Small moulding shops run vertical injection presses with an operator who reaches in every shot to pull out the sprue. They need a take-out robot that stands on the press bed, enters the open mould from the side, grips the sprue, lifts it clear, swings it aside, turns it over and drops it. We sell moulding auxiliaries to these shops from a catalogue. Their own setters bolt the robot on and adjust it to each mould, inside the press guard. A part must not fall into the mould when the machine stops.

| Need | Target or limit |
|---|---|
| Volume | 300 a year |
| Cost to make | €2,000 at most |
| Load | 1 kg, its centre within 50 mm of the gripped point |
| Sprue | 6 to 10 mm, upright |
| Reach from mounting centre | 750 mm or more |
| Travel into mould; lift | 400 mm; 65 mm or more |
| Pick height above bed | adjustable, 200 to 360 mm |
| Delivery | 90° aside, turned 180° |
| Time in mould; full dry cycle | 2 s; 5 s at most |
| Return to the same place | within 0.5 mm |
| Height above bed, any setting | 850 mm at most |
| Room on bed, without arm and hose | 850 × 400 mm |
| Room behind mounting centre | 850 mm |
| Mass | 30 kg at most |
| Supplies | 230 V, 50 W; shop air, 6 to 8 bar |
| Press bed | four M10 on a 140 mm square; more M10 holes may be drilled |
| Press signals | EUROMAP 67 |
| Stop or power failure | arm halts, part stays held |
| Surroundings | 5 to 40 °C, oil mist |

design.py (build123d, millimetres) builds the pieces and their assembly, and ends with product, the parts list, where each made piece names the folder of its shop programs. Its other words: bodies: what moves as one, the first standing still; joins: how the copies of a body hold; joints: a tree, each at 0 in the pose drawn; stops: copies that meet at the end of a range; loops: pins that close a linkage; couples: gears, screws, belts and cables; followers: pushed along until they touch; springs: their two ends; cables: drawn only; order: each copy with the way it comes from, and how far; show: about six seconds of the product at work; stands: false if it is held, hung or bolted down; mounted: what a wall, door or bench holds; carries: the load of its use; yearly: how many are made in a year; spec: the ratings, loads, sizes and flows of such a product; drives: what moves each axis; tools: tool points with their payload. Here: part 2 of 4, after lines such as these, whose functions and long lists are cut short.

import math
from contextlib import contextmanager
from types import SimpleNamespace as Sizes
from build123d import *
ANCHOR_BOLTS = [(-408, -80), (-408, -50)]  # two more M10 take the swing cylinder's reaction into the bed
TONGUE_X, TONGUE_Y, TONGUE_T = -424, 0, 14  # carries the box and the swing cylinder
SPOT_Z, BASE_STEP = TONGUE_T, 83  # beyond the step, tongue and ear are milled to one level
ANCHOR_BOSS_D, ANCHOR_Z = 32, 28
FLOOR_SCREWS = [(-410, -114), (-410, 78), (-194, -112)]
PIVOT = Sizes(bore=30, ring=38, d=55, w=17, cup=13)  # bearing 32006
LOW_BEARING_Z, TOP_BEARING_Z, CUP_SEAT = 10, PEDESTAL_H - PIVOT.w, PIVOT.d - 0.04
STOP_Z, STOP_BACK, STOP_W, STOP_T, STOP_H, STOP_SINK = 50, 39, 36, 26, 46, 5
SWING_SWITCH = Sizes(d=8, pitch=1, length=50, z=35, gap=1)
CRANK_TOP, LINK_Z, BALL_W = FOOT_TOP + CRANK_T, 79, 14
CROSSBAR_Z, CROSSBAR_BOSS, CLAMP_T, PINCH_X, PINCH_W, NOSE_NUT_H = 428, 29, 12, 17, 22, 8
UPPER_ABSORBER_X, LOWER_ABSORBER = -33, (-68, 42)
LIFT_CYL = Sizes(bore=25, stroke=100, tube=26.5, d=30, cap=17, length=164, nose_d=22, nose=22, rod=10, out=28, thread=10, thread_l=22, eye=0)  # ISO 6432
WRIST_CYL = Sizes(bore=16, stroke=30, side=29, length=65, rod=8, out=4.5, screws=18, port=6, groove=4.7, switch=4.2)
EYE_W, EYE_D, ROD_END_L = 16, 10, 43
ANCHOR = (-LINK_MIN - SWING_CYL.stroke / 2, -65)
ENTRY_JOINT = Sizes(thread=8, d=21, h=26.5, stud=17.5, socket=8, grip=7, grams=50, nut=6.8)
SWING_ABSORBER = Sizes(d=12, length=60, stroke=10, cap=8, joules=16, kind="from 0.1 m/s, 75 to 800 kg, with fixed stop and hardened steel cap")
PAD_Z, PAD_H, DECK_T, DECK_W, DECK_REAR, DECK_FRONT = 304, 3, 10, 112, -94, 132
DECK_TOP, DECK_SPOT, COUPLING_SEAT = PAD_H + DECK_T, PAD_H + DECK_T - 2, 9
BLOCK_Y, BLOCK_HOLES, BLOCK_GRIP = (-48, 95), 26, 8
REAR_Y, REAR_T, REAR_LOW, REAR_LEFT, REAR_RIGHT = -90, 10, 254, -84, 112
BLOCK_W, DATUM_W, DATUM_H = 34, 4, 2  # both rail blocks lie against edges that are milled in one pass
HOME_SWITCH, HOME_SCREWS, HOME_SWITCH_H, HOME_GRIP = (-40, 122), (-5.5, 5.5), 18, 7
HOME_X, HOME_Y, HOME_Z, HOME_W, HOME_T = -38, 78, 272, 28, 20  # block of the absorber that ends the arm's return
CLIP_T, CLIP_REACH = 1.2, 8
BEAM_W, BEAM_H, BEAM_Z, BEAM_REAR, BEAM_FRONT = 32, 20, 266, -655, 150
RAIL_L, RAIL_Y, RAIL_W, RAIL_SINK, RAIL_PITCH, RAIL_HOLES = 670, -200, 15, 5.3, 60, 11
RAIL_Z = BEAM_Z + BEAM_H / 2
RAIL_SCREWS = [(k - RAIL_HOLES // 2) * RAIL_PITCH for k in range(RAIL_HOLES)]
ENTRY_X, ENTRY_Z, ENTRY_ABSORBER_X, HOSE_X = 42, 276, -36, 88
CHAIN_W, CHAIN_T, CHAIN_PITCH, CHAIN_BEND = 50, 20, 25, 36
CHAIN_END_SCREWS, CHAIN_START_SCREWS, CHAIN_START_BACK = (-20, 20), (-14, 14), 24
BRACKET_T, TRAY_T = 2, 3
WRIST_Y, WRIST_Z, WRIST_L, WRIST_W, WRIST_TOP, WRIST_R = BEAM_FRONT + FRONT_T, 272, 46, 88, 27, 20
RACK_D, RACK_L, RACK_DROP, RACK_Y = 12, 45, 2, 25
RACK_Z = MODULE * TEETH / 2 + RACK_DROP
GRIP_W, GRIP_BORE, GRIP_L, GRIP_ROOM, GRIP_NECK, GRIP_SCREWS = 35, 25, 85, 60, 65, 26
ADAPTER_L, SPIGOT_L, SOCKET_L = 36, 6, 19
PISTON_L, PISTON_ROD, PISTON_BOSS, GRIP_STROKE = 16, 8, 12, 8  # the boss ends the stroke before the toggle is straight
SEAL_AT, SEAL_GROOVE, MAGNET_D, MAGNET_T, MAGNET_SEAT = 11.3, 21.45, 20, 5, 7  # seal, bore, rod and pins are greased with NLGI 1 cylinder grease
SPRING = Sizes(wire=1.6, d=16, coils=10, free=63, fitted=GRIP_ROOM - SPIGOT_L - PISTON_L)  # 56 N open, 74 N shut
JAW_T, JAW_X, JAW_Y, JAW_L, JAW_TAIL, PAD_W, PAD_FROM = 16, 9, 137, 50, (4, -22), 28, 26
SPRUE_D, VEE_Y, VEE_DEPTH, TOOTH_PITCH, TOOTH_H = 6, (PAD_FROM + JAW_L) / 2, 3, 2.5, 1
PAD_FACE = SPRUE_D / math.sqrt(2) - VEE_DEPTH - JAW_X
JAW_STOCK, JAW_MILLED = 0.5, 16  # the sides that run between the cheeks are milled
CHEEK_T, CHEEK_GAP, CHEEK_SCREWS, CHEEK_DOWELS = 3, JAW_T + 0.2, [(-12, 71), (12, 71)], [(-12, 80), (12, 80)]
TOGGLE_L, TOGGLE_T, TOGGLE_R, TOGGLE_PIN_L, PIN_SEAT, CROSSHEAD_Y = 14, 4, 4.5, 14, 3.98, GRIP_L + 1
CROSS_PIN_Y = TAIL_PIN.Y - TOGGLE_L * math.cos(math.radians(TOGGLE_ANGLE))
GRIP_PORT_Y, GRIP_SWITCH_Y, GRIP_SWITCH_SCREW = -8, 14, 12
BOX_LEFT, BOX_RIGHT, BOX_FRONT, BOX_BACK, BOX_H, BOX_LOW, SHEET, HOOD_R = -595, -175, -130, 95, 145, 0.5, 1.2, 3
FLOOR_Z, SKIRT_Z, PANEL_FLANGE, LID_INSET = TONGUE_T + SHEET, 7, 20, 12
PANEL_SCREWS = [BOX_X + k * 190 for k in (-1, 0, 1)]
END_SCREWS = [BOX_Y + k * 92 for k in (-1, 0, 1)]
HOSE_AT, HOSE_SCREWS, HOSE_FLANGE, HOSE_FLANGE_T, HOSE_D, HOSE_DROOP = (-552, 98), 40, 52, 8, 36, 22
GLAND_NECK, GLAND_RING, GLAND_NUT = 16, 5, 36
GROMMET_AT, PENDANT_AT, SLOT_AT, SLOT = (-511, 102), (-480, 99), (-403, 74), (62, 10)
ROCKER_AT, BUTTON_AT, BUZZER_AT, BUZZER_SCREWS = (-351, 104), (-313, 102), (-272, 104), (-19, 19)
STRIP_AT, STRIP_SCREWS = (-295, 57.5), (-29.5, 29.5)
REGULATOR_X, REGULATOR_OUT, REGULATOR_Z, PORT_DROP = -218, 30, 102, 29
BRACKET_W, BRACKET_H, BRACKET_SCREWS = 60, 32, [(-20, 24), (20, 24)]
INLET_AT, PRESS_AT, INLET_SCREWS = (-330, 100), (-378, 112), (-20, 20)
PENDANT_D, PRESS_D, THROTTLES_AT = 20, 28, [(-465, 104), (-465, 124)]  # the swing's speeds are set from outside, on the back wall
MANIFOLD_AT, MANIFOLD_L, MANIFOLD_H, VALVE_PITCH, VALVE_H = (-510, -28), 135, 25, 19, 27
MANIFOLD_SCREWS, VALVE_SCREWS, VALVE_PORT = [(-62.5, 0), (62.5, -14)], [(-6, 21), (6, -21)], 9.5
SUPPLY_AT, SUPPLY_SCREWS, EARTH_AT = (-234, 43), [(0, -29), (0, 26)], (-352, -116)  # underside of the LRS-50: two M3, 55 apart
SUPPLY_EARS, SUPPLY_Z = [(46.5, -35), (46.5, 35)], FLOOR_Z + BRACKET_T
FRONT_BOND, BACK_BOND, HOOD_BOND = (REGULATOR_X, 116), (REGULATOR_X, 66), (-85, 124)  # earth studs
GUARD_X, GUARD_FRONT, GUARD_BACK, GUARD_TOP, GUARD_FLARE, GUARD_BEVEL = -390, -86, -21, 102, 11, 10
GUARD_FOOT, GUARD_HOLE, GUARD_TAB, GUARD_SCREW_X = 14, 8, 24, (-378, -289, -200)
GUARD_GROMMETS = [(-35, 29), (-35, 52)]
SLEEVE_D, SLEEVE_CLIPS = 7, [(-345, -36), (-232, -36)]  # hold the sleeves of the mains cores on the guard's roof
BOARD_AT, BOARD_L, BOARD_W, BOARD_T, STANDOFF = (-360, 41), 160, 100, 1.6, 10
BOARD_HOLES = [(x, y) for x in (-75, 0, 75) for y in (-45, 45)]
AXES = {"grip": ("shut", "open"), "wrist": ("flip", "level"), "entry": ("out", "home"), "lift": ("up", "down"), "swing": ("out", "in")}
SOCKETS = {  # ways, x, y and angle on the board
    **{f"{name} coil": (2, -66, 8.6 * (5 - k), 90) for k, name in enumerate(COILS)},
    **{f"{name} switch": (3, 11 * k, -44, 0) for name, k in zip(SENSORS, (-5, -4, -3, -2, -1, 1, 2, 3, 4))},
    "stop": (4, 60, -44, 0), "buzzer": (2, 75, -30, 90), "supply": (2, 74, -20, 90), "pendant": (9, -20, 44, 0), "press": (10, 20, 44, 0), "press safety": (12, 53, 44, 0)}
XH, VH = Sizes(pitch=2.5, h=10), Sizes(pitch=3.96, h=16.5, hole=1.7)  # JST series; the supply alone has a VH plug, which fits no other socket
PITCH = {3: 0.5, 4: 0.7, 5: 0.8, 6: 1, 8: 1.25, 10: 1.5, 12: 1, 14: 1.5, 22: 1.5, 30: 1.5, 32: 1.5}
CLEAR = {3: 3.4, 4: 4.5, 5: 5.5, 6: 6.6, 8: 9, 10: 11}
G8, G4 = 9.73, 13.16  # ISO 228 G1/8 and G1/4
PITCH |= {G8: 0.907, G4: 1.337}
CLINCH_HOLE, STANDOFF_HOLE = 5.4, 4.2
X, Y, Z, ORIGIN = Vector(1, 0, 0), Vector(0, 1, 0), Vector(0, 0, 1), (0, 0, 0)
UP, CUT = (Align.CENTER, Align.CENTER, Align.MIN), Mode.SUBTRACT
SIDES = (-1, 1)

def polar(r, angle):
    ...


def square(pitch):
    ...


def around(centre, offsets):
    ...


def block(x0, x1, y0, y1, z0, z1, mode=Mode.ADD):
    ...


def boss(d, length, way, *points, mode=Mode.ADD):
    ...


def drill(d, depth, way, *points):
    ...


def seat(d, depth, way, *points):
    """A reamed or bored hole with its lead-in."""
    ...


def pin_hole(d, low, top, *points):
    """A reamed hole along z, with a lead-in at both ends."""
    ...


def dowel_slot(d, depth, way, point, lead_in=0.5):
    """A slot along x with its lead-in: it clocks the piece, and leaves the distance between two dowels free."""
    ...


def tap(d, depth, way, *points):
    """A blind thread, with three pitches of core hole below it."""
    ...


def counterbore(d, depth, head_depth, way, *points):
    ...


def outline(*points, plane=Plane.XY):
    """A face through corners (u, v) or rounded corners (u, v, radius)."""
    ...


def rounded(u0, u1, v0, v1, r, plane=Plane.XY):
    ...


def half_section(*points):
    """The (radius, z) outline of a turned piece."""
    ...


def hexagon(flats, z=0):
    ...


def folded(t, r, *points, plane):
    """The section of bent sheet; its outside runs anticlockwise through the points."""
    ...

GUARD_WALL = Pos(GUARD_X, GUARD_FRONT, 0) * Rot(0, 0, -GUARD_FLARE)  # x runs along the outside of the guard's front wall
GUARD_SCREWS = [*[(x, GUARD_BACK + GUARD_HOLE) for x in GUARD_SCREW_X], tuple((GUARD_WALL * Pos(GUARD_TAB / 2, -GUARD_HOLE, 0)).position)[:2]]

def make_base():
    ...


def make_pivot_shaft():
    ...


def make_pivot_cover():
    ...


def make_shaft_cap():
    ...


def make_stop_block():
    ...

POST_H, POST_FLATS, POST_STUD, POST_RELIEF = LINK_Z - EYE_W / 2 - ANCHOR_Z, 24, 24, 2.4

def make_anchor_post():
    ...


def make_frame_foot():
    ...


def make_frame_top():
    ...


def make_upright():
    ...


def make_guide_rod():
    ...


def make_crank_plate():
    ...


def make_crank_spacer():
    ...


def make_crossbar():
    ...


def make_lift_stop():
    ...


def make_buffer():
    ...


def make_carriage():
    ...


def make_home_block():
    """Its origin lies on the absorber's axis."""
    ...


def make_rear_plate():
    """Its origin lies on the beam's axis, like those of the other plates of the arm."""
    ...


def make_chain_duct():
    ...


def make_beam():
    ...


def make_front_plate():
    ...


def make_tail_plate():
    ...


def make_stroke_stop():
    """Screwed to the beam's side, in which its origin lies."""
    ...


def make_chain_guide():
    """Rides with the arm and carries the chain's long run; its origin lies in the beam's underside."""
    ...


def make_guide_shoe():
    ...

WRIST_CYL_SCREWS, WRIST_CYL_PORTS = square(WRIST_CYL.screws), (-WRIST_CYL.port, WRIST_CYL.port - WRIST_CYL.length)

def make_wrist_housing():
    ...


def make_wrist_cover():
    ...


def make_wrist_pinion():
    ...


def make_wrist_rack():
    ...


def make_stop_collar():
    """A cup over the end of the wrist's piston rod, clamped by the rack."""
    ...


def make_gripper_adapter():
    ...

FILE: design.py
def make_gripper_body():
    half = GRIP_W / 2
    with BuildPart() as body:
        extrude(rounded(-half, half, -half, half, 3, Plane.XZ), amount=GRIP_L, dir=Y)
        for s in SIDES:
            block(-half, half, GRIP_NECK, GRIP_L, s * CHEEK_GAP / 2, s * half, CUT)
        drill(GRIP_BORE + 4, 1.2, Y, ORIGIN)  # O-ring 25 x 1.5
        seat(GRIP_BORE, GRIP_ROOM - 1.2, Y, (0, 1.2, 0))
        drill(PISTON_ROD, GRIP_L, Y, ORIGIN)
        tap(3, 8, Y, *[(x, 0, z) for x, z in square(GRIP_SCREWS)])
        drill(3, GRIP_W, Z, *[(*p, -half) for p in CHEEK_SCREWS])
        seat(PIN_SEAT, CHEEK_GAP, -Z, *[(*p, CHEEK_GAP / 2) for p in CHEEK_DOWELS])
        tap(3, 5, X, (-half, GRIP_SWITCH_Y, GRIP_SWITCH_SCREW))
        drill(2.5, half, Z, (0, GRIP_ROOM - 6, -half))  # vents the spring's room
    return body.part


def piston_blank():
    r, rod, end = GRIP_BORE / 2 - 0.05, PISTON_ROD / 2 - 0.025, CROSSHEAD_Y - SPIGOT_L
    groove, hub, stop = SEAL_GROOVE / 2, PISTON_BOSS / 2, PISTON_L + SPRING.fitted - GRIP_STROKE
    with BuildPart() as piston:  # groove for an O-ring 21 x 2
        revolve(half_section((0, 0), (r - 0.5, 0), (r, 0.5), (r, SEAL_AT - 1.3), (groove, SEAL_AT - 1.3), (groove, SEAL_AT + 1.3), (r, SEAL_AT + 1.3),
                             (r, PISTON_L - 0.5), (r - 0.5, PISTON_L), (hub, PISTON_L), (hub, stop - 0.5), (hub - 0.5, stop), (rod, stop), (rod, end - 0.3),
                             (rod - 0.3, end), (1.9, end), (1.9, end + 2), (2.5, end + 2), (2.5, end + 7.5), (2, end + 8), (0, end + 8)), Axis.Z)
    return piston.part


def make_gripper_piston():
    with BuildPart() as piston:
        add(piston_blank())
        drill(MAGNET_D + 0.2, MAGNET_SEAT, Z, ORIGIN)  # also lets the air reach the seated piston
        block(-2, 2, -GRIP_BORE, GRIP_BORE, 0, 1.5, CUT)  # a key holds it here while the crosshead is tightened
    return piston.part


def make_gripper_spring():
    with BuildPart() as spring:
        boss(SPRING.d, SPRING.fitted, Z, ORIGIN)
        drill(SPRING.d - 2 * SPRING.wire, SPRING.fitted, Z, ORIGIN)
    return spring.part


CROSS_PIN = CROSS_PIN_Y - CROSSHEAD_Y


def make_crosshead():
    r = TOGGLE_R
    with BuildPart() as head:
        extrude(outline((-r, 0), (r, 0), (r, CROSS_PIN + r, 4), (-r, CROSS_PIN + r, 4)), amount=JAW_T / 2, both=True)
        block(-r, r, CROSS_PIN - r - 1.5, CROSS_PIN + r, -TOGGLE_T - 0.2, TOGGLE_T + 0.2, CUT)
        drill(5, CROSS_PIN - r, Y, ORIGIN)
        seat(PIN_SEAT, JAW_T, -Z, (0, CROSS_PIN, JAW_T / 2))
    return head.part


def make_toggle_link():
    with BuildPart() as link:
        with BuildSketch():
            SlotCenterPoint((0, TOGGLE_L / 2), (0, TOGGLE_L), 2 * TOGGLE_R)
        extrude(amount=TOGGLE_T)
        pin_hole(4.05, 0, TOGGLE_T, (0, 0), (0, TOGGLE_L))  # runs on ISO 2338 pins
    return link.part


JAW_WINDOW = (14, 7)


def jaw_casting():
    """Drawn shut on the sprue, about its pivot."""
    (x, y), r, face = JAW_TAIL, TOGGLE_R, PAD_FACE
    pad = [(face, JAW_L), (face, VEE_Y + VEE_DEPTH), (face + VEE_DEPTH, VEE_Y), (face, VEE_Y - VEE_DEPTH)]
    with BuildPart() as jaw:
        extrude(outline((x - r, y - r, 4), (x + r, y - r, 4), (x + r, 6, 10), (face + 9, PAD_FROM + 4, 10), (face + 7, JAW_L, 2), *pad,
                        (face, PAD_FROM + 2), (face + 2, PAD_FROM), (-5, 14, 6), (-7, -4, 5), (x - r, -12, 5)),
                amount=PAD_W / 2, both=True)
        z, w = JAW_T / 2 + JAW_STOCK, PAD_W / 2
        extrude(outline((y - r, -z), (PAD_FROM, -z, 2), (PAD_FROM, -w), (JAW_L, -w, 8), (JAW_L, w, 8), (PAD_FROM, w), (PAD_FROM, z, 2), (y - r, z), plane=Plane.YZ),
                amount=20, both=True, mode=Mode.INTERSECT)
        with BuildSketch(Plane.YZ), Locations((VEE_Y, 0)):
            SlotOverall(*JAW_WINDOW)
        extrude(amount=20, both=True, mode=CUT)
        for start, end in zip(pad, [*pad[1:], (face, PAD_FROM)]):  # teeth across the sprue, on the pad and in its vee
            with BuildSketch(Plane.XZ.offset(-start[1])), Locations((start[0], 0)), GridLocations(0, TOOTH_PITCH, 1, 10):
                RegularPolygon(TOOTH_H, 4)
            run = Vector(end) - Vector(start)
            extrude(amount=run.length, dir=run.normalized(), mode=CUT)
        extrude(rounded(y - 2 * r, y + r + 1.5, -0.25, TOGGLE_T + 0.35, 1, Plane.YZ), amount=10, both=True, mode=CUT)
    return jaw.part


def make_jaw():
    with BuildPart() as jaw:
        add(jaw_casting())
        for s in SIDES:
            block(-PAD_W, PAD_W, -JAW_L, JAW_MILLED, s * JAW_T / 2, s * PAD_W, CUT)
        pin_hole(5, -JAW_T / 2, JAW_T / 2, (0, 0))
        pin_hole(PIN_SEAT, -JAW_T / 2, JAW_T / 2, JAW_TAIL)
    return jaw.part


def make_gripper_cheek():
    x, rear, front = GRIP_W / 2, GRIP_NECK + 0.5, JAW_Y + 8
    with BuildPart() as cheek:
        extrude(outline((-x, rear, 1), (x, rear, 1), (x, front, 8), (-x, front, 8)), amount=CHEEK_T)
        drill(CLEAR[3], CHEEK_T, Z, *CHEEK_SCREWS)
        slot, hole = CHEEK_DOWELS
        for z, way in ((0, Z), (CHEEK_T, -Z)):
            dowel_slot(4, CHEEK_T / 2, way, (*slot, z), 0.3)
        pin_hole(4, 0, CHEEK_T, hole)
        pin_hole(5, 0, CHEEK_T, *[(s * JAW_X, JAW_Y) for s in SIDES])
    return cheek.part


JAW_PIN_GRIP = CHEEK_GAP + 2 * CHEEK_T + 0.2


def make_jaw_pin():
    r, z = 2.48, -JAW_PIN_GRIP
    with BuildPart() as pin:  # groove for a DIN 6799 clip
        revolve(half_section((0, z - 2.5), (r - 0.5, z - 2.5), (r, z - 2), (r, z - 0.75), (2, z - 0.75), (2, z), (r, z), (r, 0), (4, 0), (4, 1.1), (3.6, 1.5),
                             (0, 1.5)), Axis.Z)
    return pin.part


# ---------------------------------------------------------------- control box

SKIRT_NUTS = ([((x, BOX_FRONT + SHEET, SKIRT_Z), Y) for x in PANEL_SCREWS] + [((x, BOX_BACK - SHEET, SKIRT_Z), -Y) for x in PANEL_SCREWS]
              + [((BOX_LEFT + SHEET, y, SKIRT_Z), X) for y in END_SCREWS] + [((BOX_RIGHT - SHEET, y, SKIRT_Z), -X) for y in (END_SCREWS[2], TONGUE_Y + 18)])
FLOOR_NUTS = around(MANIFOLD_AT, MANIFOLD_SCREWS)
GUARD_NUTS = [(x + SLEEVE_D / 2 + CLIP_REACH, y) for x, y in SLEEVE_CLIPS]


def make_box_floor():
    x0, x1, y0, y1, notch = BOX_LEFT + SHEET, BOX_RIGHT - SHEET, BOX_FRONT + SHEET, BOX_BACK - SHEET, 4
    with BuildPart() as floor:
        extrude(folded(SHEET, SHEET, (y1, BOX_LOW), (y1, FLOOR_Z), (y0, FLOOR_Z), (y0, BOX_LOW), plane=Plane.YZ.offset(x0 + notch)), amount=x1 - x0 - 2 * notch, dir=X)
        extrude(folded(SHEET, SHEET, (x1, BOX_LOW), (x1, FLOOR_Z), (x0, FLOOR_Z), (x0, BOX_LOW), plane=Plane.XZ.offset(-y0 - notch)), amount=y1 - y0 - 2 * notch, dir=Y)
        block(x1 - notch, x1, y0, TONGUE_Y + 8, 0, FLOOR_Z, CUT)
        for point, way in SKIRT_NUTS:
            drill(CLINCH_HOLE, SHEET, way, point)
        for d, points in ((CLEAR[5], FLOOR_SCREWS + GUARD_SCREWS + around(SUPPLY_AT, SUPPLY_EARS)), (ANCHOR_BOSS_D + 7, [ANCHOR]), (22, ANCHOR_BOLTS),
                          (CLINCH_HOLE, FLOOR_NUTS), (8, around(SUPPLY_AT, SUPPLY_SCREWS)), (STANDOFF_HOLE, around(BOARD_AT, BOARD_HOLES)), (4, [EARTH_AT])):
            drill(d, FLOOR_Z, Z, *points)
    return floor.part


def make_cylinder_guard():
    t, top, low, mouth, relief, bevel = SHEET, GUARD_TOP, FLOOR_Z + 0.3, BOX_RIGHT - SHEET - 0.5, 4, GUARD_BEVEL
    front, rear, reach, mitre = Plane(GUARD_WALL), Plane((GUARD_X, GUARD_BACK, 0)), 1.1 * (mouth - GUARD_X), t * math.tan(math.pi / 8)
    foot = [(0, FLOOR_Z + t, t), (-GUARD_FOOT, FLOOR_Z + t), (-GUARD_FOOT, FLOOR_Z), (t, FLOOR_Z, 2 * t)]
    walls = ((front, 1, bevel + relief, [(bevel, top, 2 * t), (0, top - bevel, 2 * t), *foot, (t, top - bevel - mitre, t), (bevel + mitre, top - t, t)]),
             (rear, -1, relief, [(0, top, 2 * t), *foot, (t, top - t, t)]))
    with BuildPart() as guard:
        for wall, s, edge, corners in walls:
            section = Plane(wall.origin, x_dir=wall.y_dir * s, z_dir=wall.x_dir * s)
            extrude(outline((edge, top), *corners, (edge, top - t), plane=section), amount=reach, dir=wall.x_dir)
            with Locations(wall):
                block(0, relief, 0, s * edge, top - relief, top, CUT)
        with Locations(front):
            block(GUARD_TAB, reach, -GUARD_FOOT, t, FLOOR_Z, FLOOR_Z + relief, CUT)
            block(GUARD_TAB + 2, reach, 0, t, low, FLOOR_Z + relief)
            block(0, relief, 0, bevel, top - bevel - 2, top, CUT)
        roof = [tuple(front.from_local_coords((x, bevel + 2)))[:2] for x in (relief, reach)]
        extrude(outline(*roof, (roof[1][0], GUARD_BACK - 3), (GUARD_X + relief, GUARD_BACK - 3), (GUARD_X + relief, roof[0][1] + 2),
                        plane=Plane.XY.offset(top)), amount=-t)
        y0, y1 = GUARD_FRONT + t + 0.3, GUARD_BACK - t - 0.3
        extrude(folded(t, t, (GUARD_X + 2 * relief, top), (GUARD_X, top), (GUARD_X, top - relief), plane=Plane.XZ.offset(relief - GUARD_BACK)),
                amount=GUARD_BACK - GUARD_FRONT - bevel - 2.5 * relief, dir=-Y)
        extrude(outline((y0, low), (y1, low), (y1, top - relief), (y0 + bevel - relief, top - relief), (y0, top - bevel), plane=Plane.YZ.offset(GUARD_X)), amount=t)
        block(mouth, 0, 2 * BOX_FRONT, 0, 0, top, CUT)
        drill(16, t, X, *[(GUARD_X, *p) for p in GUARD_GROMMETS])
        drill(CLEAR[5], t, Z, *[(*p, FLOOR_Z) for p in GUARD_SCREWS])
        drill(CLINCH_HOLE, t, -Z, *[(*p, top) for p in GUARD_NUTS])
    return guard.part


def make_supply_plate():
    """The power supply comes out upward on it."""
    with BuildPart() as plate:
        extrude(rounded(-41, 53, -44, 44, 5), amount=BRACKET_T)
        drill(CLEAR[3], BRACKET_T, Z, *SUPPLY_SCREWS)
        drill(CLEAR[5], BRACKET_T, Z, *SUPPLY_EARS)
    return plate.part


def make_hood():
    y, top, bevel = GUARD_BACK - SHEET, GUARD_TOP - SHEET, GUARD_BEVEL + 3
    with BuildPart() as hood:
        extrude(folded(SHEET, HOOD_R, (BOX_RIGHT, BOX_LOW), (BOX_RIGHT, BOX_H), (BOX_LEFT, BOX_H), (BOX_LEFT, BOX_LOW), plane=Plane.XZ.offset(-BOX_FRONT)),
                amount=BOX_BACK - BOX_FRONT, dir=Y)
        window = outline((BOX_FRONT, 0), (BOX_FRONT, top - bevel), (BOX_FRONT + bevel, top), (y, top, 2), (y, FLOOR_Z + 2), (TONGUE_Y + 3, FLOOR_Z + 2), (TONGUE_Y + 3, 0),
                         plane=Plane.YZ.offset(BOX_RIGHT))
        extrude(window, amount=-SHEET, mode=CUT)  # for the tongue and the guard's mouth
        drill(CLEAR[4], SHEET, -Z, *[(x, y, BOX_H) for x in PANEL_SCREWS for y in (BOX_FRONT + LID_INSET, BOX_BACK - LID_INSET)])
        for point, way in SKIRT_NUTS[6:]:
            drill(CLEAR[4], SHEET, -way, point)
        drill(4, SHEET, -X, (BOX_RIGHT, *HOOD_BOND))
    return hood.part


def panel_blank(bond):
    """A long wall with its top flange toward +y, and its outside on y = 0."""
    x0, x1, top = BOX_LEFT + SHEET + 0.3, BOX_RIGHT - SHEET - 0.3, BOX_H - SHEET
    with BuildPart() as panel:
        extrude(folded(SHEET, SHEET, (PANEL_FLANGE, top), (0, top), (0, BOX_LOW), plane=Plane.YZ.offset(x0)), amount=x1 - x0, dir=X)
        for x in (x0, x1):
            block(x - HOOD_R, x + HOOD_R, 0, PANEL_FLANGE, top - 3.5, top, CUT)
        drill(CLINCH_HOLE, SHEET, -Z, *[(x, LID_INSET, top) for x in PANEL_SCREWS])
        drill(CLEAR[4], SHEET, Y, *[(x, 0, SKIRT_Z) for x in PANEL_SCREWS])
        drill(4, SHEET, Y, (bond[0], 0, bond[1]))
    return panel.part


SMALL_SCREWS = around(BUZZER_AT, [(x, 0) for x in BUZZER_SCREWS]) + around(STRIP_AT, [(0, z) for z in STRIP_SCREWS])


def make_front_panel():
    with BuildPart() as panel:
        add(panel_blank(FRONT_BOND))
        for d, points in ((33, [HOSE_AT]), (CLEAR[4], around(HOSE_AT, square(HOSE_SCREWS))), (16, [GROMMET_AT]), (PENDANT_D + 0.2, [PENDANT_AT]), (22.2, [BUTTON_AT]),
                          (CLEAR[3], SMALL_SCREWS), (3, around(BUZZER_AT, square(10))), (CLINCH_HOLE, around((REGULATOR_X, REGULATOR_Z), BRACKET_SCREWS))):
            drill(d, SHEET, Y, *[(x, 0, z) for x, z in points])
        with BuildSketch(Plane.XZ):
            with Locations(SLOT_AT):
                SlotOverall(*SLOT, rotation=90)
            with Locations(ROCKER_AT):
                Rectangle(22, 28.5)
        extrude(amount=SHEET, dir=Y, mode=CUT)
    return panel.part


def make_back_panel():
    with BuildPart() as panel:
        add(panel_blank(BACK_BOND))
        mirror(about=Plane.XZ, mode=Mode.REPLACE)
        drill(PRESS_D + 0.2, SHEET, -Y, (PRESS_AT[0], 0, PRESS_AT[1]))
        drill(12.2, SHEET, -Y, *[(x, 0, z) for x, z in THROTTLES_AT])
        drill(CLEAR[3], SHEET, -Y, *[(INLET_AT[0] + x, 0, INLET_AT[1]) for x in INLET_SCREWS])
        with BuildSketch(Plane.XZ):
            with Locations(INLET_AT):  # IEC 60320 C14
                RectangleRounded(27.5, 32, 1)
            with Locations((SUPPLY_AT[0], 100)), GridLocations(10, 0, 7, 1):  # vents over the supply
                SlotOverall(40, 4, rotation=90)
        extrude(amount=SHEET, dir=-Y, mode=CUT)
    return panel.part


def make_hose_flange():
    half = HOSE_FLANGE / 2
    with BuildPart() as flange:
        extrude(rounded(-half, half, -half, half, 5), amount=HOSE_FLANGE_T)
        drill(32, HOSE_FLANGE_T, Z, ORIGIN)  # M32 x 1.5 gland
        drill(4, HOSE_FLANGE_T, Z, *square(HOSE_SCREWS))
    return flange.part


def make_regulator_bracket():
    t = BRACKET_T
    with BuildPart() as bracket:
        extrude(folded(t, t, (-REGULATOR_OUT - 21, 0), (0, 0), (0, BRACKET_H), plane=Plane.YZ), amount=BRACKET_W / 2, both=True)
        fillet(bracket.edges().filter_by(Axis.Z).group_by(Axis.Y)[0], 20)
        fillet(bracket.edges().filter_by(Axis.Y).group_by(Axis.Z)[-1], 4)
        drill(30.5, t, Z, (0, -REGULATOR_OUT))
        drill(CLEAR[4], t, -Y, *[(x, 0, z) for x, z in BRACKET_SCREWS])
    return bracket.part


def make_control_board():
    with BuildPart() as board:
        Box(BOARD_L, BOARD_W, BOARD_T, align=UP)
        drill(3.2, BOARD_T, Z, *BOARD_HOLES)
        _, x, y, angle = SOCKETS["supply"]
        drill(VH.hole, BOARD_T, Z, *around((x, y), [polar(s * VH.pitch / 2, angle) for s in SIDES]))
    return board.part


# ---------------------------------------------------------------- standard parts

HEADS = {"ISO4762": {3: (5.5, 3), 4: (7, 4), 5: (8.5, 5), 6: (10, 6), 8: (13, 8)}, "ISO7380": {3: (5.7, 1.65), 4: (7.6, 2.2), 5: (9.5, 2.75), 6: (10.5, 3.3)},
         "ISO7045": {3: (5.6, 2.4), 4: (8, 3.1)}, "ISO10642": {3: (6.7, 0), 4: (9, 0), 8: (17.9, 0)}, "ISO4017": {10: (16, 6.4)}}
KEY = {3: 2, 4: 2.5, 5: 3, 6: 4, 8: 5}


def make_screw(standard, d, length):
    head, k = HEADS[standard][d]
    r, shank = head / 2, [(0, -length), (d / 2 - 0.4, -length), (d / 2, 0.4 - length)]
    top = {"ISO4762": [(d / 2, 0), (r, 0), (r, 0.9 * k), (r - 0.1 * k, k)], "ISO7380": [(d / 2, 0), (r, 0), (r, 0.2 * k), (0.8 * r, 0.65 * k), (0.5 * r, k)],
           "ISO7045": [(d / 2, 0), (r, 0), (r, 0.45 * k), (0.6 * r, k)], "ISO10642": [(d / 2, d / 2 - r), (r, 0)], "ISO4017": [(d / 2, k)]}[standard]
    with BuildPart() as screw:
        revolve(half_section(*shank, *top, (0, k)), Axis.Z)
        if standard == "ISO4017":
            extrude(hexagon(head), amount=k)
        elif standard == "ISO7045":
            block(-r / 2, r / 2, -0.4, 0.4, k / 2, k, CUT)
            block(-0.4, 0.4, -r / 2, r / 2, k / 2, k, CUT)
        else:
            extrude(hexagon(KEY[d], k), amount=-0.4 * d, mode=CUT)
    return screw.part


def make_set_screw(d, length):
    with BuildPart() as screw:
        revolve(half_section((0, -length), (d / 3, -length), (d / 2, d / 6 - length), (d / 2, 0), (0, 0)), Axis.Z)
        extrude(hexagon(d / 2), amount=-d / 2, mode=CUT)
    return screw.part


def make_nut(d, flats, height):
    with BuildPart() as nut:
        extrude(hexagon(flats), amount=height)
        drill(d, height, Z, ORIGIN)
    return nut.part


def make_ring(d, bore, height):
    with BuildPart() as ring:
        boss(d, height, Z, ORIGIN)
        drill(bore, height, Z, ORIGIN)
    return ring.part


def make_pin(d, length):
    with BuildPart() as pin:
        boss(d, length, Z, ORIGIN)
        chamfer(pin.edges().filter_by(GeomType.CIRCLE), d / 12)
    return pin.part


def make_clip(d, bore, t):
    with BuildPart() as clip:
        add(make_ring(d, bore, t))
        gap = 0.42 * bore if d < 20 else 3.3
        block(0, d, -gap, gap, 0, t, CUT)
    return clip.part


def make_o_ring(bore, cord):
    with BuildPart() as ring:
        Torus((bore + cord) / 2, cord / 2)
    return ring.part


def make_clinch_nut():
    with BuildPart() as nut:
        revolve(half_section((2, -0.9), (CLINCH_HOLE / 2, -0.9), (CLINCH_HOLE / 2, 0), (3.95, 0), (3.95, 2), (2, 2)), Axis.Z)
    return nut.part


def make_shaft_nut():
    with BuildPart() as nut:
        revolve(half_section((15, 0), (22.5, 0), (22.5, 5), (19, 7), (15, 7)), Axis.Z)
        with PolarLocations(22.5, 4):
            Box(4, 5, 20, mode=CUT)
    return nut.part


def make_bearing_cone():
    r = PIVOT.bore / 2
    with BuildPart() as cone:
        revolve(half_section((r + 1, 0), (21, 0), (21, 2.5), (25.45, 3), (25.45, PIVOT.w - PIVOT.cup), (21.95, PIVOT.w), (r, PIVOT.w), (r, 1)), Axis.Z)
    return cone.part


def make_bearing_cup():
    r, front = PIVOT.d / 2, PIVOT.w - PIVOT.cup
    with BuildPart() as cup:
        revolve(half_section((25.5, front), (r, front), (r, PIVOT.w - 1), (r - 1, PIVOT.w), (22, PIVOT.w)), Axis.Z)
    return cup.part


def make_sealing_cap():
    r = PIVOT.d / 2
    with BuildPart() as cap:
        revolve(half_section((0, 0), (r, 0), (r, 7.5), (r - 0.5, 8), (r - 2, 8), (r - 2, 1), (0, 1)), Axis.Z)
    return cap.part


def make_lock_nut(d, flats, height, over_all):
    with BuildPart() as nut:
        extrude(hexagon(flats), amount=height)
        boss(0.9 * flats, over_all, Z, ORIGIN)
        drill(d, over_all, Z, ORIGIN)
    return nut.part


def make_p_clip(d):
    """The bundle runs along y above the origin."""
    r = d / 2 + CLIP_T
    with BuildPart() as clip:
        boss(2 * r, 10, Y, (0, -5, r))
        extrude(outline((0, -5), (d / 2 + 13, -5, 4), (d / 2 + 13, 5, 4), (0, 5)), amount=2 * CLIP_T)
        drill(d, 10, Y, (0, -5, r))
        drill(4.4, 2 * CLIP_T, Z, (d / 2 + CLIP_REACH, 0))
    return clip.part


def make_cable_tie(d):
    with BuildPart() as tie:
        add(make_ring(d + 2 * CLIP_T, d, 3.6))
        block(d / 2 + 0.5, d / 2 + 5.8, -3.2, 3.2, 0, 6)
    return tie.part


# ---------------------------------------------------------------- bought units

def make_cylinder_barrel(c):
    with BuildPart() as barrel:
        boss(c.d, c.cap, -Z, ORIGIN, (0, 0, c.cap - c.length))
        chamfer(barrel.edges().filter_by(GeomType.CIRCLE), 0.5)
        boss(c.tube, c.length - 2, -Z, (0, 0, -1))
        boss(c.nose_d, c.nose, Z, ORIGIN)
        if c.eye:
            extrude(outline((-12, -c.length), (12, -c.length), (12, -c.length - c.eye - 12, 11), (-12, -c.length - c.eye - 12, 11), plane=Plane.XZ),
                    amount=EYE_W / 2, both=True)
            drill(EYE_D, EYE_W, Y, (0, -EYE_W / 2, -c.length - c.eye))
        drill(c.bore, c.length - 2 * c.cap, -Z, (0, 0, -c.cap))
        drill(c.rod + 0.1, c.nose + c.cap, -Z, (0, 0, c.nose))
        for z, way in ((-c.cap / 2, -Z), (c.cap / 2 - c.length, Z)):
            drill(G8, 7.5, -Y, (0, c.d / 2, z))
            drill(2.5, c.cap / 2 + 1, way, (0, c.d / 2 - 7, z))
    return barrel.part


def make_cylinder_rod(c):
    low = c.cap - c.length
    with BuildPart() as rod:
        boss(c.bore - 0.1, c.length - 2 * c.cap - c.stroke, Z, (0, 0, low))
        boss(c.rod, c.out - low, Z, (0, 0, low))
        boss(c.thread, c.thread_l, Z, (0, 0, c.out))
    return rod.part


def make_wrist_barrel():
    c, half = WRIST_CYL, WRIST_CYL.side / 2
    with BuildPart() as barrel:
        extrude(rounded(-half, half, -half, half, 3), amount=-c.length)
        drill(c.bore, c.length - 20, -Z, (0, 0, -10))
        drill(c.rod + 0.1, 10, -Z, ORIGIN)
        drill(3.3, c.length, -Z, *WRIST_CYL_SCREWS)
        for z, way in zip(WRIST_CYL_PORTS, (-Z, Z)):
            drill(5, 8.5, Y, (0, -half, z))
            drill(2, 5, way, (0, -6.5, z))
        for s in SIDES:  # switch grooves
            x = s * (half - c.groove + c.switch / 2)
            drill(c.switch, c.length, -Z, (x, 0))
            block(x, s * half, -1.6, 1.6, -c.length, 0, CUT)
    return barrel.part


def make_wrist_rod():
    c = WRIST_CYL
    with BuildPart() as rod:
        boss(c.bore - 0.1, c.length - 20 - c.stroke, Z, (0, 0, 10 - c.length))
        boss(c.rod, c.stroke + 20 + c.out, -Z, (0, 0, c.out))
        drill(4, 10, -Z, (0, 0, c.out))
    return rod.part


def make_rod_end():
    with BuildPart() as end:
        Cylinder(13, 10.5)
        boss(15, ROD_END_L - 12, X, (-ROD_END_L, 0, 0))
        extrude(Plane.YZ.offset(-ROD_END_L) * hexagon(17), amount=6.5)
        drill(10, 20, X, (-ROD_END_L, 0, 0))
        Sphere(9.55, mode=CUT)
    return end.part


def make_rod_end_ball():
    with BuildPart() as ball:
        Sphere(9.52)
        Box(20, 20, BALL_W, mode=Mode.INTERSECT)
        Cylinder(5, BALL_W, mode=CUT)
    return ball.part


def make_coupling(j):
    r, case, flats = j.d / 2, j.h - j.socket - 3, j.h - 6
    with BuildPart() as coupling:
        revolve(half_section((0, -j.stud), (j.thread / 2, -j.stud), (j.thread / 2, 0), (r, 0), (r, case - 1), (r - 1, case), (r - 4.5, case), (r - 4.5, flats), (0, flats)), Axis.Z)
        extrude(hexagon(j.d - 7, flats), amount=j.h - flats)
        drill(j.thread, j.socket, -Z, (0, 0, j.h))
    return coupling.part


def make_absorber(a):
    r = a.d / 2
    with BuildPart() as body:
        revolve(half_section((2.05, 0), (r - 0.8, 0), (r, -0.8), (r, -a.length), (r - 1.5, -a.length), (r - 1.5, -a.length - 5), (0, -a.length - 5),
                             (0, -20 - a.stroke), (4.05, -20 - a.stroke), (4.05, -15), (2.05, -15)), Axis.Z)
    return body.part


def make_absorber_plunger(a):
    """Drawn pushed home."""
    r = a.d / 2 - 1
    with BuildPart() as plunger:
        revolve(half_section((0, a.cap), (r, a.cap, 1), (r, 0), (2, 0), (2, -15 - a.stroke), (4, -15 - a.stroke), (4, -19.5 - a.stroke), (0, -19.5 - a.stroke)), Axis.Z)
    return plunger.part


def rail_section(play):
    w, waist = RAIL_W / 2 + play, 5.5 + play
    side = [(w, 0), (w, 6.8), (waist, 8.7), (waist, 10.2), (w, 12), (w, 14.2 + play), (w - 0.8, RAIL_W + play)]
    return outline(*side, *[(-x, z) for x, z in side[::-1]], plane=Plane.XZ)


def make_rail():
    with BuildPart() as rail:
        extrude(rail_section(0), amount=RAIL_L / 2, both=True)
        counterbore(4, RAIL_W, RAIL_SINK, -Z, *[(0, y, RAIL_W) for y in RAIL_SCREWS])
    return rail.part


def make_rail_block():
    height = PAD_Z - RAIL_Z
    with BuildPart() as runner:
        block(-BLOCK_W / 2, BLOCK_W / 2, -19.7, 19.7, 4.3, height)
        block(-16.5, 16.5, -30.7, 30.7, 4.3, height - 1.2)
        extrude(rail_section(0.05), amount=40, both=True, mode=CUT)
        drill(4, 5, -Z, *[(*p, height) for p in square(BLOCK_HOLES)])
    return runner.part


def chain_plates(inner, outer):
    """Side plates of the chain: the inner pair with pins at the origin, the outer pair with holes one pitch on."""
    r, z = CHAIN_T / 2, CHAIN_W / 2
    for s in SIDES:
        if inner:
            boss(CHAIN_T, 2.9, Z * s, (0, 0, s * (z - 6)))
            block(0, inner, -r, r, s * (z - 6), s * (z - 3.1))
            boss(7, 5.8, Z * s, (0, 0, s * (z - 6)))
        if outer:
            boss(CHAIN_T, 2.9, Z * -s, (CHAIN_PITCH, 0, s * z))
            block(CHAIN_PITCH - outer, CHAIN_PITCH, -r, r, s * (z - 2.9), s * z)
            drill(7.2, 2.9, Z * -s, (CHAIN_PITCH, 0, s * z))


def make_chain_link():
    r, z = CHAIN_T / 2, CHAIN_W / 2
    with BuildPart() as link:
        chain_plates(14, 14)
        for s in SIDES:
            block(11, 14, -r, r, s * (z - 6), s * z)
        block(4, 14, r - 2, r, 5 - z, z - 5)
        block(1, 14, -r, 2 - r, 5 - z, z - 5)
        block(14, 20, -r, 2 - r, 6.3 - z, z - 6.3)
    return link.part


def make_chain_start():
    r, z, rear = CHAIN_T / 2, CHAIN_W / 2, CHAIN_PITCH - 36
    with BuildPart() as start:
        chain_plates(0, 36)
        block(rear, 14, -r, 5 - r, -z, z)
        for s in SIDES:
            block(rear, CHAIN_PITCH, -r, 1 - r, s * (z - 1), s * z, CUT)
        drill(CLEAR[4], 5, Y, *[(CHAIN_PITCH - CHAIN_START_BACK, -r, v) for v in CHAIN_START_SCREWS])
    return start.part


def make_chain_end():
    r, z = CHAIN_T / 2, CHAIN_W / 2
    with BuildPart() as end:
        chain_plates(14, 0)
        block(11, CHAIN_PITCH, -r, r, -z, z)
        block(11, CHAIN_PITCH, 2 - r, r - 2, 10 - z, z - 10, CUT)
        drill(4, 12, -X, *[(CHAIN_PITCH, 0, v) for v in CHAIN_END_SCREWS])
    return end.part


THROTTLE_AXIS, THROTTLE_REACH = 14, 21


def make_throttle():
    with BuildPart() as throttle:
        revolve(half_section((0, -5), (G8 / 2, -5), (G8 / 2, 0), (6.4, 0), (6.4, 22), (4, 22), (4, 27), (1.8, 27), (1.8, 34), (4.5, 34), (4.5, 39), (0, 39)), Axis.Z)
        extrude(hexagon(13), amount=5)
        boss(12, THROTTLE_REACH, X, (0, 0, THROTTLE_AXIS))
        drill(6.2, THROTTLE_REACH, X, (0, 0, THROTTLE_AXIS))
        drill(4, THROTTLE_AXIS + 5, Z, (0, 0, -5))
    return throttle.part


PANEL_THROTTLE = Sizes(reach=20, axis=-12)

def make_panel_throttle():
    t = PANEL_THROTTLE
    with BuildPart() as throttle:
        revolve(half_section((0, -19), (8, -19), (8, 0), (6, 0), (6, 8), (1.8, 8), (1.8, 14), (4.5, 14), (4.5, 19), (0, 19)), Axis.Z)
        boss(12, 2 * t.reach, X, (-t.reach, 0, t.axis))
        drill(6.2, 2 * t.reach, X, (-t.reach, 0, t.axis))
    return throttle.part


def make_elbow(thread, tube):
    with BuildPart() as elbow:
        boss(thread, 4, -Z, ORIGIN)
        extrude(hexagon(round(thread) + 4), amount=4)
        boss(tube + 5, 1.5 * tube + 7, Z, (0, 0, 4))
        boss(tube + 4.6, tube + 14, X, (0, 0, tube + 8))
        drill(tube + 0.2, tube + 14, X, (0, 0, tube + 8))
        drill(tube - 1.5, tube + 12, Z, (0, 0, -4))
    return elbow.part


FITTING_H = 17


def make_fitting(thread, tube):
    with BuildPart() as fitting:
        boss(thread, 4, -Z, ORIGIN)
        extrude(hexagon(max(round(thread) + 3, 10)), amount=5)
        boss(tube + 5.5, FITTING_H - 2, Z, ORIGIN)
        boss(tube + 4, FITTING_H, Z, ORIGIN)
        drill(tube + 0.2, 14, -Z, (0, 0, FITTING_H))
        drill(tube - 1.5, 10, Z, (0, 0, -4))
    return fitting.part


def make_plug(thread, height):
    with BuildPart() as plug:
        revolve(half_section((0, -5), (thread / 2, -5), (thread / 2, 3), (thread / 2 - 1, height), (0, height)), Axis.Z)
        extrude(hexagon(round(thread) + 3), amount=3)
    return plug.part


REED_H, REED_L = 7, 22


def make_reed_switch():
    with BuildPart() as switch:
        extrude(rounded(0, REED_H, -4, 4, 0.5), amount=REED_L / 2, both=True)
    return switch.part


def make_band(c):
    r, t = c.tube / 2, 0.6
    with BuildPart() as band:
        Cylinder(r + t, 6)
        block(0, r + REED_H + t, -4 - t, 4 + t, -3, 3)
        Cylinder(r, 6, mode=CUT)
        block(0, r + REED_H, -4, 4, -3, 3, CUT)
    return band.part


WRIST_SWITCH_LEAD, WRIST_SWITCH_SCREW = (9, 0, -8), 8


def make_wrist_switch():
    r = WRIST_CYL.switch / 2
    with BuildPart() as switch:
        boss(2 * r - 0.04, REED_L, Z, (r, 0, -REED_L / 2))
        block(r, WRIST_CYL.groove, -1.55, 1.55, -REED_L / 2, REED_L / 2)
        block(r, WRIST_SWITCH_LEAD[0], -1.55, 1.55, -REED_L / 2, 6 - REED_L / 2)
        drill(2.5, WRIST_CYL.groove, X, (0, 0, WRIST_SWITCH_SCREW))
    return switch.part


def make_swing_switch():
    with BuildPart() as switch:
        boss(SWING_SWITCH.d, SWING_SWITCH.length, -Z, ORIGIN)
        chamfer(switch.edges().filter_by(GeomType.CIRCLE), 0.5)
    return switch.part


def make_grip_switch():
    with BuildPart() as switch:
        block(-11, 11, -GRIP_SWITCH_SCREW - 4, 4 - GRIP_SWITCH_SCREW, 0, 6)
        block(-4, 4, -GRIP_SWITCH_SCREW, 3, 0, 2)
        drill(3.2, 2, Z, ORIGIN)
    return switch.part


def make_home_switch():
    with BuildPart() as switch:
        block(-9, 9, -9, BEAM_FRONT - HOME_SWITCH[1] - 2.5, -HOME_SWITCH_H, 0)
        chamfer(switch.edges(), 0.8)
        drill(3.2, HOME_SWITCH_H, -Z, *[(x, 0) for x in HOME_SCREWS])
    return switch.part


def gland_nut_place(droop):
    return Pos(0, 0, GLAND_NECK) * Rot(droop, 0, 0) * Pos(0, 0, 8)


def make_gland(droop):
    nut = Plane(gland_nut_place(droop))
    with BuildPart() as gland:
        boss(32, 9, -Z, ORIGIN)
        boss(36, GLAND_NECK + 7, Z, ORIGIN)
        boss(35, 8 + GLAND_RING, nut.z_dir, (0, 0, GLAND_NECK))
        split(bisect_by=nut.offset(-0.5), keep=Keep.BOTTOM)
        boss(34, GLAND_RING + 1, nut.z_dir, nut.offset(-1).origin)
        with BuildSketch(nut.offset(GLAND_RING)):
            RegularPolygon(22, 12)
        extrude(amount=GLAND_NUT)
        drill(27, GLAND_NECK + 14, Z, (0, 0, -9))
        drill(27.4, 60, nut.z_dir, nut.offset(-12).origin)
        drill(HOSE_D + 0.4, GLAND_NUT, nut.z_dir, nut.offset(GLAND_RING + 12).origin)
    return gland.part


def make_grommet():
    with BuildPart() as grommet:
        revolve(half_section((6.2, 2), (10, 2, 1), (10, 0), (8, 0), (8, -SHEET), (10, -SHEET), (10, -SHEET - 2, 1), (6.2, -SHEET - 2)), Axis.Z)
    return grommet.part


STATIONS = {name: (k - len(AXES) / 2) * VALVE_PITCH for k, name in enumerate((*AXES, "air"))}
GALLERIES, AIR_FEED = [(0, 1), (-18, -1), (18, -1)], -6
PILOT = Sizes(d=2, gallery=3, tap=53, y=9, z=5, reach=24)  # two pilot galleries leave the supply ahead of the air valve, one for each row of coils


def make_manifold():
    x, feed = MANIFOLD_L / 2, STATIONS["air"] + AIR_FEED
    with BuildPart() as manifold:
        block(-x, x, -29, 29, 0, MANIFOLD_H)
        drill(CLEAR[4], MANIFOLD_H, Z, *MANIFOLD_SCREWS)
        for y, s in GALLERIES:  # the supply reaches only the air valve; the two exhausts reach all
            reached = [STATIONS["air"]] if s > 0 else STATIONS.values()
            drill(8, x - s * STATIONS["air"] + 2, X * -s, (s * x, y, 12))
            drill(G4, 9, X * -s, (s * x, y, 12))
            drill(3.5, 13, Z, *[(u, y * 0.8, 12) for u in reached])
        drill(8, feed - STATIONS["grip"] + 5, -X, (feed + 2, 0, 12))
        drill(3.5, 13, Z, (feed, 0, 12), *[(STATIONS[axis], 0, 12) for axis in AXES])
        for s in SIDES:
            drill(PILOT.d, PILOT.y, Y * s, (PILOT.tap, 0, 12))
            drill(PILOT.gallery, PILOT.tap - STATIONS["grip"] + 4, -X, (PILOT.tap + 2, s * PILOT.y, 12))
            drill(PILOT.d, 13, Z, *[(STATIONS[axis], s * PILOT.y, 12) for axis in AXES])
        drill(3, 7, -Z, *[(u + dx, y, MANIFOLD_H) for u in STATIONS.values() for dx, y in VALVE_SCREWS])
    return manifold.part


def make_valve():
    with BuildPart() as valve:
        extrude(rounded(-9, 9, -30, 30, 1), amount=VALVE_H)
        drill(3.3, VALVE_H, Z, *VALVE_SCREWS)
        drill(5, 34, Y, (0, -17, 12))
        drill(4, 12, Z, ORIGIN)
        for s in SIDES:
            drill(PILOT.d, PILOT.z, Z, (0, s * PILOT.y))
            drill(PILOT.gallery, PILOT.reach - PILOT.y + 4, Y * s, (0, s * (PILOT.y - 2), PILOT.z))
            drill(PILOT.d, VALVE_H / 2 - PILOT.z, Z, (0, s * PILOT.reach, PILOT.z))
            drill(G8, 7, -Z, (0, s * VALVE_PORT, VALVE_H))
            drill(4, 15, -Z, (0, s * VALVE_PORT, VALVE_H))
            drill(8, 6, Y * -s, (0, s * 30, VALVE_H / 2))
    return valve.part


def make_air_valve():
    with BuildPart() as valve:
        extrude(rounded(-9, 9, -30, 30, 1), amount=VALVE_H)
        drill(3.3, VALVE_H, Z, *VALVE_SCREWS)
        drill(5, 34, Y, (0, -17, 12))
        drill(3.5, 12, Z, ORIGIN, (AIR_FEED, 0), (0, 14.4))
        drill(3, -AIR_FEED, -X, (0, 0, 10))
        drill(8, 6, -Y, (0, 30, VALVE_H / 2))
    return valve.part


COIL_PLUG = (0, 26, 25)


def make_coil():
    with BuildPart() as coil:
        boss(8, 5, -Z, ORIGIN)
        extrude(rounded(-8.7, 8.7, -13, 13, 1), amount=12)
        extrude(rounded(-8.4, 8.4, -12, 12, 2), amount=38)
        block(-7, 7, 12, COIL_PLUG[1], 17, 33)
        boss(12, 43, Z, ORIGIN)
        boss(5, 2, Y, (0, 13, 6))  # hand override
    return coil.part


GAUGE_DROP = 26


def make_regulator():
    with BuildPart() as body:
        extrude(rounded(-20, 20, -20, 20, 5, Plane.XY.offset(-10)), amount=-49)
        boss(10, 34, -X, (-20, 0, -PORT_DROP))  # 1/4 inch quick coupling
        boss(13, 6, -X, (-42, 0, -PORT_DROP))
        extrude(Plane((-20, 0, -PORT_DROP), z_dir=-X) * hexagon(15), amount=9)
        drill(G4, 9, -X, (20, 0, -PORT_DROP))
        drill(6, 80, -X, (20, 0, -PORT_DROP))
        drill(30, 6, Z, (0, 0, -59))
        drill(G8, 7, Y, (0, -20, -GAUGE_DROP))
    return body.part


def make_regulator_bonnet():
    with BuildPart() as bonnet:
        extrude(rounded(-20, 20, -20, 20, 5), amount=-10)
        revolve(half_section((0, 0), (15, 0), (15, 20), (11.5, 26), (11.5, 49, 2), (0, 49)), Axis.Z)
        with Locations((0, 0, 40)), PolarLocations(12.2, 10):
            Cylinder(1.5, 22, mode=CUT)
    return bonnet.part


def make_regulator_bowl():
    with BuildPart() as bowl:
        revolve(half_section((16, -59), (16, -86, 7), (3, -86), (3, -83), (13, -83, 4), (13, -54), (15, -54), (15, -59)), Axis.Z)
    return bowl.part


def make_regulator_drain():
    with BuildPart() as drain:
        revolve(half_section((0, -83), (3, -83), (3, -86), (10, -86), (10, -91, 1), (4, -91), (4, -94), (0, -94)), Axis.Z)
    return drain.part


def make_regulator_gauge():
    with BuildPart() as gauge:
        extrude(rounded(-15, 15, -15, 15, 3), amount=12)
        boss(G8, 6, -Z, ORIGIN)
        drill(25, 1.5, -Z, (0, 0, 12))
        extrude(outline((-2, -3), (8, 5), (-3, -1), plane=Plane.XY.offset(10.5)), amount=1)
        with Locations((0, 0, 10.5)), PolarLocations(10.5, 11, -45, 270, endpoint=True):
            Box(2.5, 0.5, 0.6, mode=CUT)
    return gauge.part


def make_rocker_switch():
    with BuildPart() as switch:
        extrude(rounded(-12.5, 12.5, -15.5, 15.5, 1.5), amount=2.2)
        block(-10.9, 10.9, -14.1, 14.1, -17, 0)
        block(-8.5, 8.5, -11.5, 11.5, -2, 3, CUT)
        for s in SIDES:
            extrude(outline((s * 14, -SHEET - 0.05), (s * 14.8, -SHEET - 0.05), (s * 14, -10), plane=Plane.YZ), amount=4, both=True)  # snap
            block(-11, 11, s * 12.2, s * 13.2, -12, -0.5, CUT)
            for y in (0, -10):
                block(s * 2.4, s * 8.6, y - 0.4, y + 0.4, -26, -17)
    return switch.part


def make_rocker():
    with BuildPart() as rocker:
        extrude(outline((-11.4, -2), (11.4, -2), (11.4, 2.6), (0, 3.2), (-11.4, 6), plane=Plane.YZ), amount=8.4, both=True)
    return rocker.part


def make_stop_button():
    with BuildPart() as button:
        revolve(half_section((0, 11), (10, 10, 4), (10, 3), (12.5, 3, 1), (12.5, 0), (11, 0), (11, -14), (9, -14), (9, -26), (0, -26)), Axis.Z)
    return button.part


def make_panel_socket(d, rings):
    r = d / 2
    with BuildPart() as socket:
        revolve(half_section((0, -10), (r, -10), (r, -2.5), (r + 2, -2.5), (r + 2, 0), (r, 0), (r, 11), (r - 1.5, 11), (r - 1.5, 2), (0, 2)), Axis.Z)
        boss(1.2, 8, Z, *[polar(r - 4.2 * n, 360 * k / pins) for n, pins in enumerate(rings, 1) for k in range(pins)])
        block(-1, 1, r - 2.7, r - 1, 0, 10)
    return socket.part


def make_bridging_plug():
    r = PENDANT_D / 2
    with BuildPart() as plug:
        revolve(half_section((0, 0), (r, 0), (r, -6), (r + 1.5, -6), (r + 1.5, 2), (r - 1, 3), (r - 1, 8, 2), (0, 8)), Axis.Z)
    return plug.part


def make_mains_inlet():
    with BuildPart() as inlet:
        extrude(outline((-25, -5, 3), (-15, -18, 3), (15, -18, 3), (25, -5, 3), (25, 5, 3), (15, 18, 3), (-15, 18, 3), (-25, 5, 3)), amount=3)
        extrude(rounded(-13.5, 13.5, -15.7, 15.7, 2), amount=-22)
        extrude(outline((-12, -3), (12, -3), (12, 8), (7, 13), (-7, 13), (-12, 8), plane=Plane.XY.offset(3)), amount=-17, mode=CUT)
        for x, y in ((-7, 3), (0, 7), (7, 3)):
            block(x - 1, x + 1, y - 2, y + 2, -30, -2)
        drill(CLEAR[3], 3, Z, *[(x, 0) for x in INLET_SCREWS])
    return inlet.part


def make_buzzer():
    with BuildPart() as buzzer:
        with BuildSketch():
            SlotOverall(46, 8)
        extrude(amount=2)
        boss(28, 14, Z, ORIGIN)
        drill(18, 2, Z, ORIGIN)
        drill(CLEAR[3], 2, Z, *[(x, 0) for x in BUZZER_SCREWS])
    return buzzer.part


STRIP_WAYS = {"live": 14, "neutral": 0, "spare": -14}


def make_terminal_strip():
    with BuildPart() as strip:
        block(-6.5, 6.5, -33.5, 33.5, 0, 2)
        block(-9, 9, -22, 22, 0, 15)
        drill(5, 4, -Z, *[(x, y, 15) for x in (-4.5, 4.5) for y in STRIP_WAYS.values()])
        drill(CLEAR[3], 2, Z, *[(0, y) for y in STRIP_SCREWS])
    return strip.part


def make_power_supply():
    with BuildPart() as supply:
        block(-41, 41, -32.5, 49.5, 0, 30)
        block(-41, 41, -49.5, -32.5, 0, 5)
        block(-26, 26, -47, -32.5, 0, 19)
        drill(6, 3, -Z, *[(9.5 * k, -40, 19) for k in range(-2, 3)])
        drill(5, 1, -Z, *[(12 * i, 8 + 12 * k, 30) for i in range(-2, 3) for k in range(-2, 3)])
        drill(3, 4, Z, *SUPPLY_SCREWS)
    return supply.part


def make_terminal_cover():
    with BuildPart() as cover:
        block(-27.2, 27.2, -49.5, -32.5, 6, 20.2)
        block(-26, 26, -48.5, -32.5, 6, 19, CUT)
        block(-26, 26, -49.5, -48.5, 11, 15, CUT)
    return cover.part


def make_earth_tag():
    with BuildPart() as tag:
        boss(8, 0.8, Z, ORIGIN)
        block(-14, 0, -2, 2, 0, 0.8)
        block(-14, -7, -2, 2, 0, 4)
        drill(4.3, 1, Z, ORIGIN)
    return tag.part


def make_board_socket(ways):
    with BuildPart() as socket:
        Box(XH.pitch * ways + 2.4, 5.75, 7, align=UP)
        Box(XH.pitch * ways + 0.7, 4.1, XH.h, align=UP)
    return socket.part


def make_supply_socket():
    x = VH.pitch / 2 + 1.95
    with BuildPart() as socket:
        block(-x, x, -4.8, 2, 0, VH.h)
        block(1.2 - x, x - 1.2, 2, 3.7, 0, VH.h - 2)
    return socket.part


# ---------------------------------------------------------------- the list of pieces

PIECES, MAKERS = {}, {}


def thread(d, start, end, male=False, pitch=None):
    start, end = [(0, 0, p) if isinstance(p, (int, float)) else p for p in (start, end)]
    return {"male": male, "d": d, "pitch": pitch or PITCH[d], "from": start, "to": end}


def made(name, maker, material, finish, **more):
    PIECES[name], MAKERS[name] = {"folder": maker.__name__[5:], "material": material, "finish": finish, **more}, maker


def bought(name, sold_as, maker, *sizes, **more):
    PIECES[name], MAKERS[name] = {"bought": sold_as, **more}, lambda: maker(*sizes)


def unit(name, sold_as, material, finish, grams, maker, *sizes, **more):
    bought(name, sold_as, maker, *sizes, material=material, finish=finish, grams=grams, **more)


ALU, SHEET_ALU, DC01, C45, FREE_STEEL = "aluminium 6061-T6", "aluminium 5052-H32", "steel DC01", "steel C45", "free-cutting steel 11SMnPb30"
WHITE, BLACK = "#e6e6e2 paint", "black paint"
made("Base", make_base, "aluminium A356", WHITE, threads=[thread(10, (*ANCHOR, ANCHOR_Z), (*ANCHOR, 0))])
made("Pivot shaft", make_pivot_shaft, "alloy steel 42CrMo4", "blackened steel", threads=[thread(PIVOT.bore, 2, LOW_BEARING_Z - 1, True)])
made("Pivot cover", make_pivot_cover, ALU, "black anodised aluminium")
made("Shaft cap", make_shaft_cap, FREE_STEEL, "blackened steel")
made("Stop block", make_stop_block, ALU, "aluminium",
     threads=[thread(d, *[(0, s * STOP_T / 2, z - SPOT_Z) for s in SIDES], pitch=1) for d, z in ((SWING_ABSORBER.d, STOP_Z), (SWING_SWITCH.d, SWING_SWITCH.z))])
made("Anchor post", make_anchor_post, "alloy steel 42CrMo4", "blackened steel", threads=[thread(10, -POST_RELIEF, -POST_STUD, True)])
made("Frame foot", make_frame_foot, ALU, WHITE)
made("Frame top", make_frame_top, ALU, BLACK)
made("Upright", make_upright, DC01, BLACK)
made("Guide rod", make_guide_rod, "hardened shaft steel", "chrome")
made("Crank plate", make_crank_plate, ALU, WHITE)
made("Crank spacer", make_crank_spacer, FREE_STEEL, "blackened steel")
made("Crossbar", make_crossbar, ALU, "aluminium",
     threads=[thread(14, (UPPER_ABSORBER_X, 0, 0), (UPPER_ABSORBER_X, 0, CLAMP_T)), thread(LIFT_CYL.nose_d, 0, CROSSBAR_BOSS)])
made("Lift stop", make_lift_stop, ALU, "aluminium")
made("Buffer", make_buffer, "acetal (POM)", "white plastic")
made("Carriage", make_carriage, "aluminium A356", "aluminium", threads=[thread(14, (*LOWER_ABSORBER, PAD_H), (*LOWER_ABSORBER, DECK_SPOT))])
made("Home block", make_home_block, ALU, "aluminium", threads=[thread(14, *[(0, s * HOME_T / 2, 0) for s in SIDES])])
made("Rear plate", make_rear_plate, ALU, "aluminium", threads=[thread(14, (ENTRY_ABSORBER_X, 0, ENTRY_Z - BEAM_Z), (ENTRY_ABSORBER_X, REAR_T, ENTRY_Z - BEAM_Z))])
made("Chain duct", make_chain_duct, SHEET_ALU, "#bcbebc paint")
made("Beam", make_beam, "aluminium 6063-T6", "aluminium")
made("Front plate", make_front_plate, ALU, "aluminium")
made("Tail plate", make_tail_plate, ALU, WHITE)
made("Stroke stop", make_stroke_stop, ALU, "aluminium")
made("Chain guide", make_chain_guide, SHEET_ALU, "dark grey anodised aluminium")
made("Guide shoe", make_guide_shoe, ALU, "black anodised aluminium")
made("Wrist housing", make_wrist_housing, ALU, "aluminium", threads=[thread(6, (-WRIST_W / 2, RACK_Y, RACK_Z), (6.5 - WRIST_W / 2, RACK_Y, RACK_Z))])
made("Wrist cover", make_wrist_cover, ALU, "aluminium")
made("Wrist pinion", make_wrist_pinion, "alloy steel 42CrMo4", "blackened steel")
made("Wrist rack", make_wrist_rack, "alloy steel 42CrMo4", "blackened steel")
made("Stop collar", make_stop_collar, "alloy steel 42CrMo4", "blackened steel")
made("Gripper adapter", make_gripper_adapter, ALU, "aluminium")
made("Gripper body", make_gripper_body, ALU, "aluminium")
made("Gripper piston", make_gripper_piston, "stainless steel 303", "stainless steel", threads=[thread(5, CROSSHEAD_Y - SPIGOT_L + 2, CROSSHEAD_Y - SPIGOT_L + 8, True)])
made("Gripper spring", make_gripper_spring, "spring steel", "steel")
made("Crosshead", make_crosshead, C45, "nickel", threads=[thread(5, ORIGIN, (0, 10, 0))])
made("Toggle link", make_toggle_link, "wear steel 450 HB", "blackened steel")
made("Jaw", make_jaw, "alloy steel 42CrMo4", "nickel")
made("Gripper cheek", make_gripper_cheek, "stainless steel 304", "stainless steel")
made("Jaw pin", make_jaw_pin, "alloy steel 42CrMo4", "blackened steel")
made("Box floor", make_box_floor, SHEET_ALU, "aluminium")
made("Cylinder guard", make_cylinder_guard, SHEET_ALU, "aluminium")
made("Supply plate", make_supply_plate, SHEET_ALU, "aluminium")
made("Hood", make_hood, DC01, WHITE)
made("Front panel", make_front_panel, DC01, WHITE)
made("Back panel", make_back_panel, DC01, WHITE)
made("Hose flange", make_hose_flange, ALU, "aluminium")
made("Regulator bracket", make_regulator_bracket, DC01, BLACK)
made("Control board", make_control_board, "FR4", "green plastic")

for title, standard, sizes in (("Cap screw", "ISO4762", ((3, 30), (3, 70), (4, 12), (4, 16), (4, 20), (4, 30), (5, 16), (5, 20), (5, 35), (5, 50), (8, 10), (8, 20), (8, 30))),
                               ("Button screw", "ISO7380", ((3, 10), (4, 10), (4, 14), (5, 12), (6, 12))),
                               ("Pan screw", "ISO7045", ((3, 5), (3, 6), (3, 8), (4, 6), (4, 8))),
                               ("Sunk screw", "ISO10642", ((3, 10), (4, 12), (8, 20))), ("Hexagon bolt", "ISO4017", ((10, 60),))):
    for m, long in sizes:
        bought(f"{title} M{m}x{long}", f"{standard} M{m}x{long}", make_screw, standard, m, long)
bought("Set screw M2.5x4", "ISO4026 M2.5x4", make_set_screw, 2.5, 4)
bought("Set screw M6x10", "ISO4026 M6x10", make_set_screw, 6, 10)
bought("Set screw M6x16", "ISO4026 M6x16", make_set_screw, 6, 16)
bought("Nut M3", "ISO4032 M3", make_nut, 3, 5.5, 2.4)
bought("Nut M4", "ISO4032 M4", make_nut, 4, 7, 3.2)
bought("Nut M8", "ISO4032 M8", make_nut, 8, 13, ENTRY_JOINT.nut)
bought("Thin nut M6", "ISO4035 M6", make_nut, 6, 10, 3.2)
bought("Thin nut M8", "ISO4035 M8", make_nut, 8, 13, 4)
bought("Lock nut M3", "ISO10511 M3", make_lock_nut, 3, 5.5, 2.4, 4)
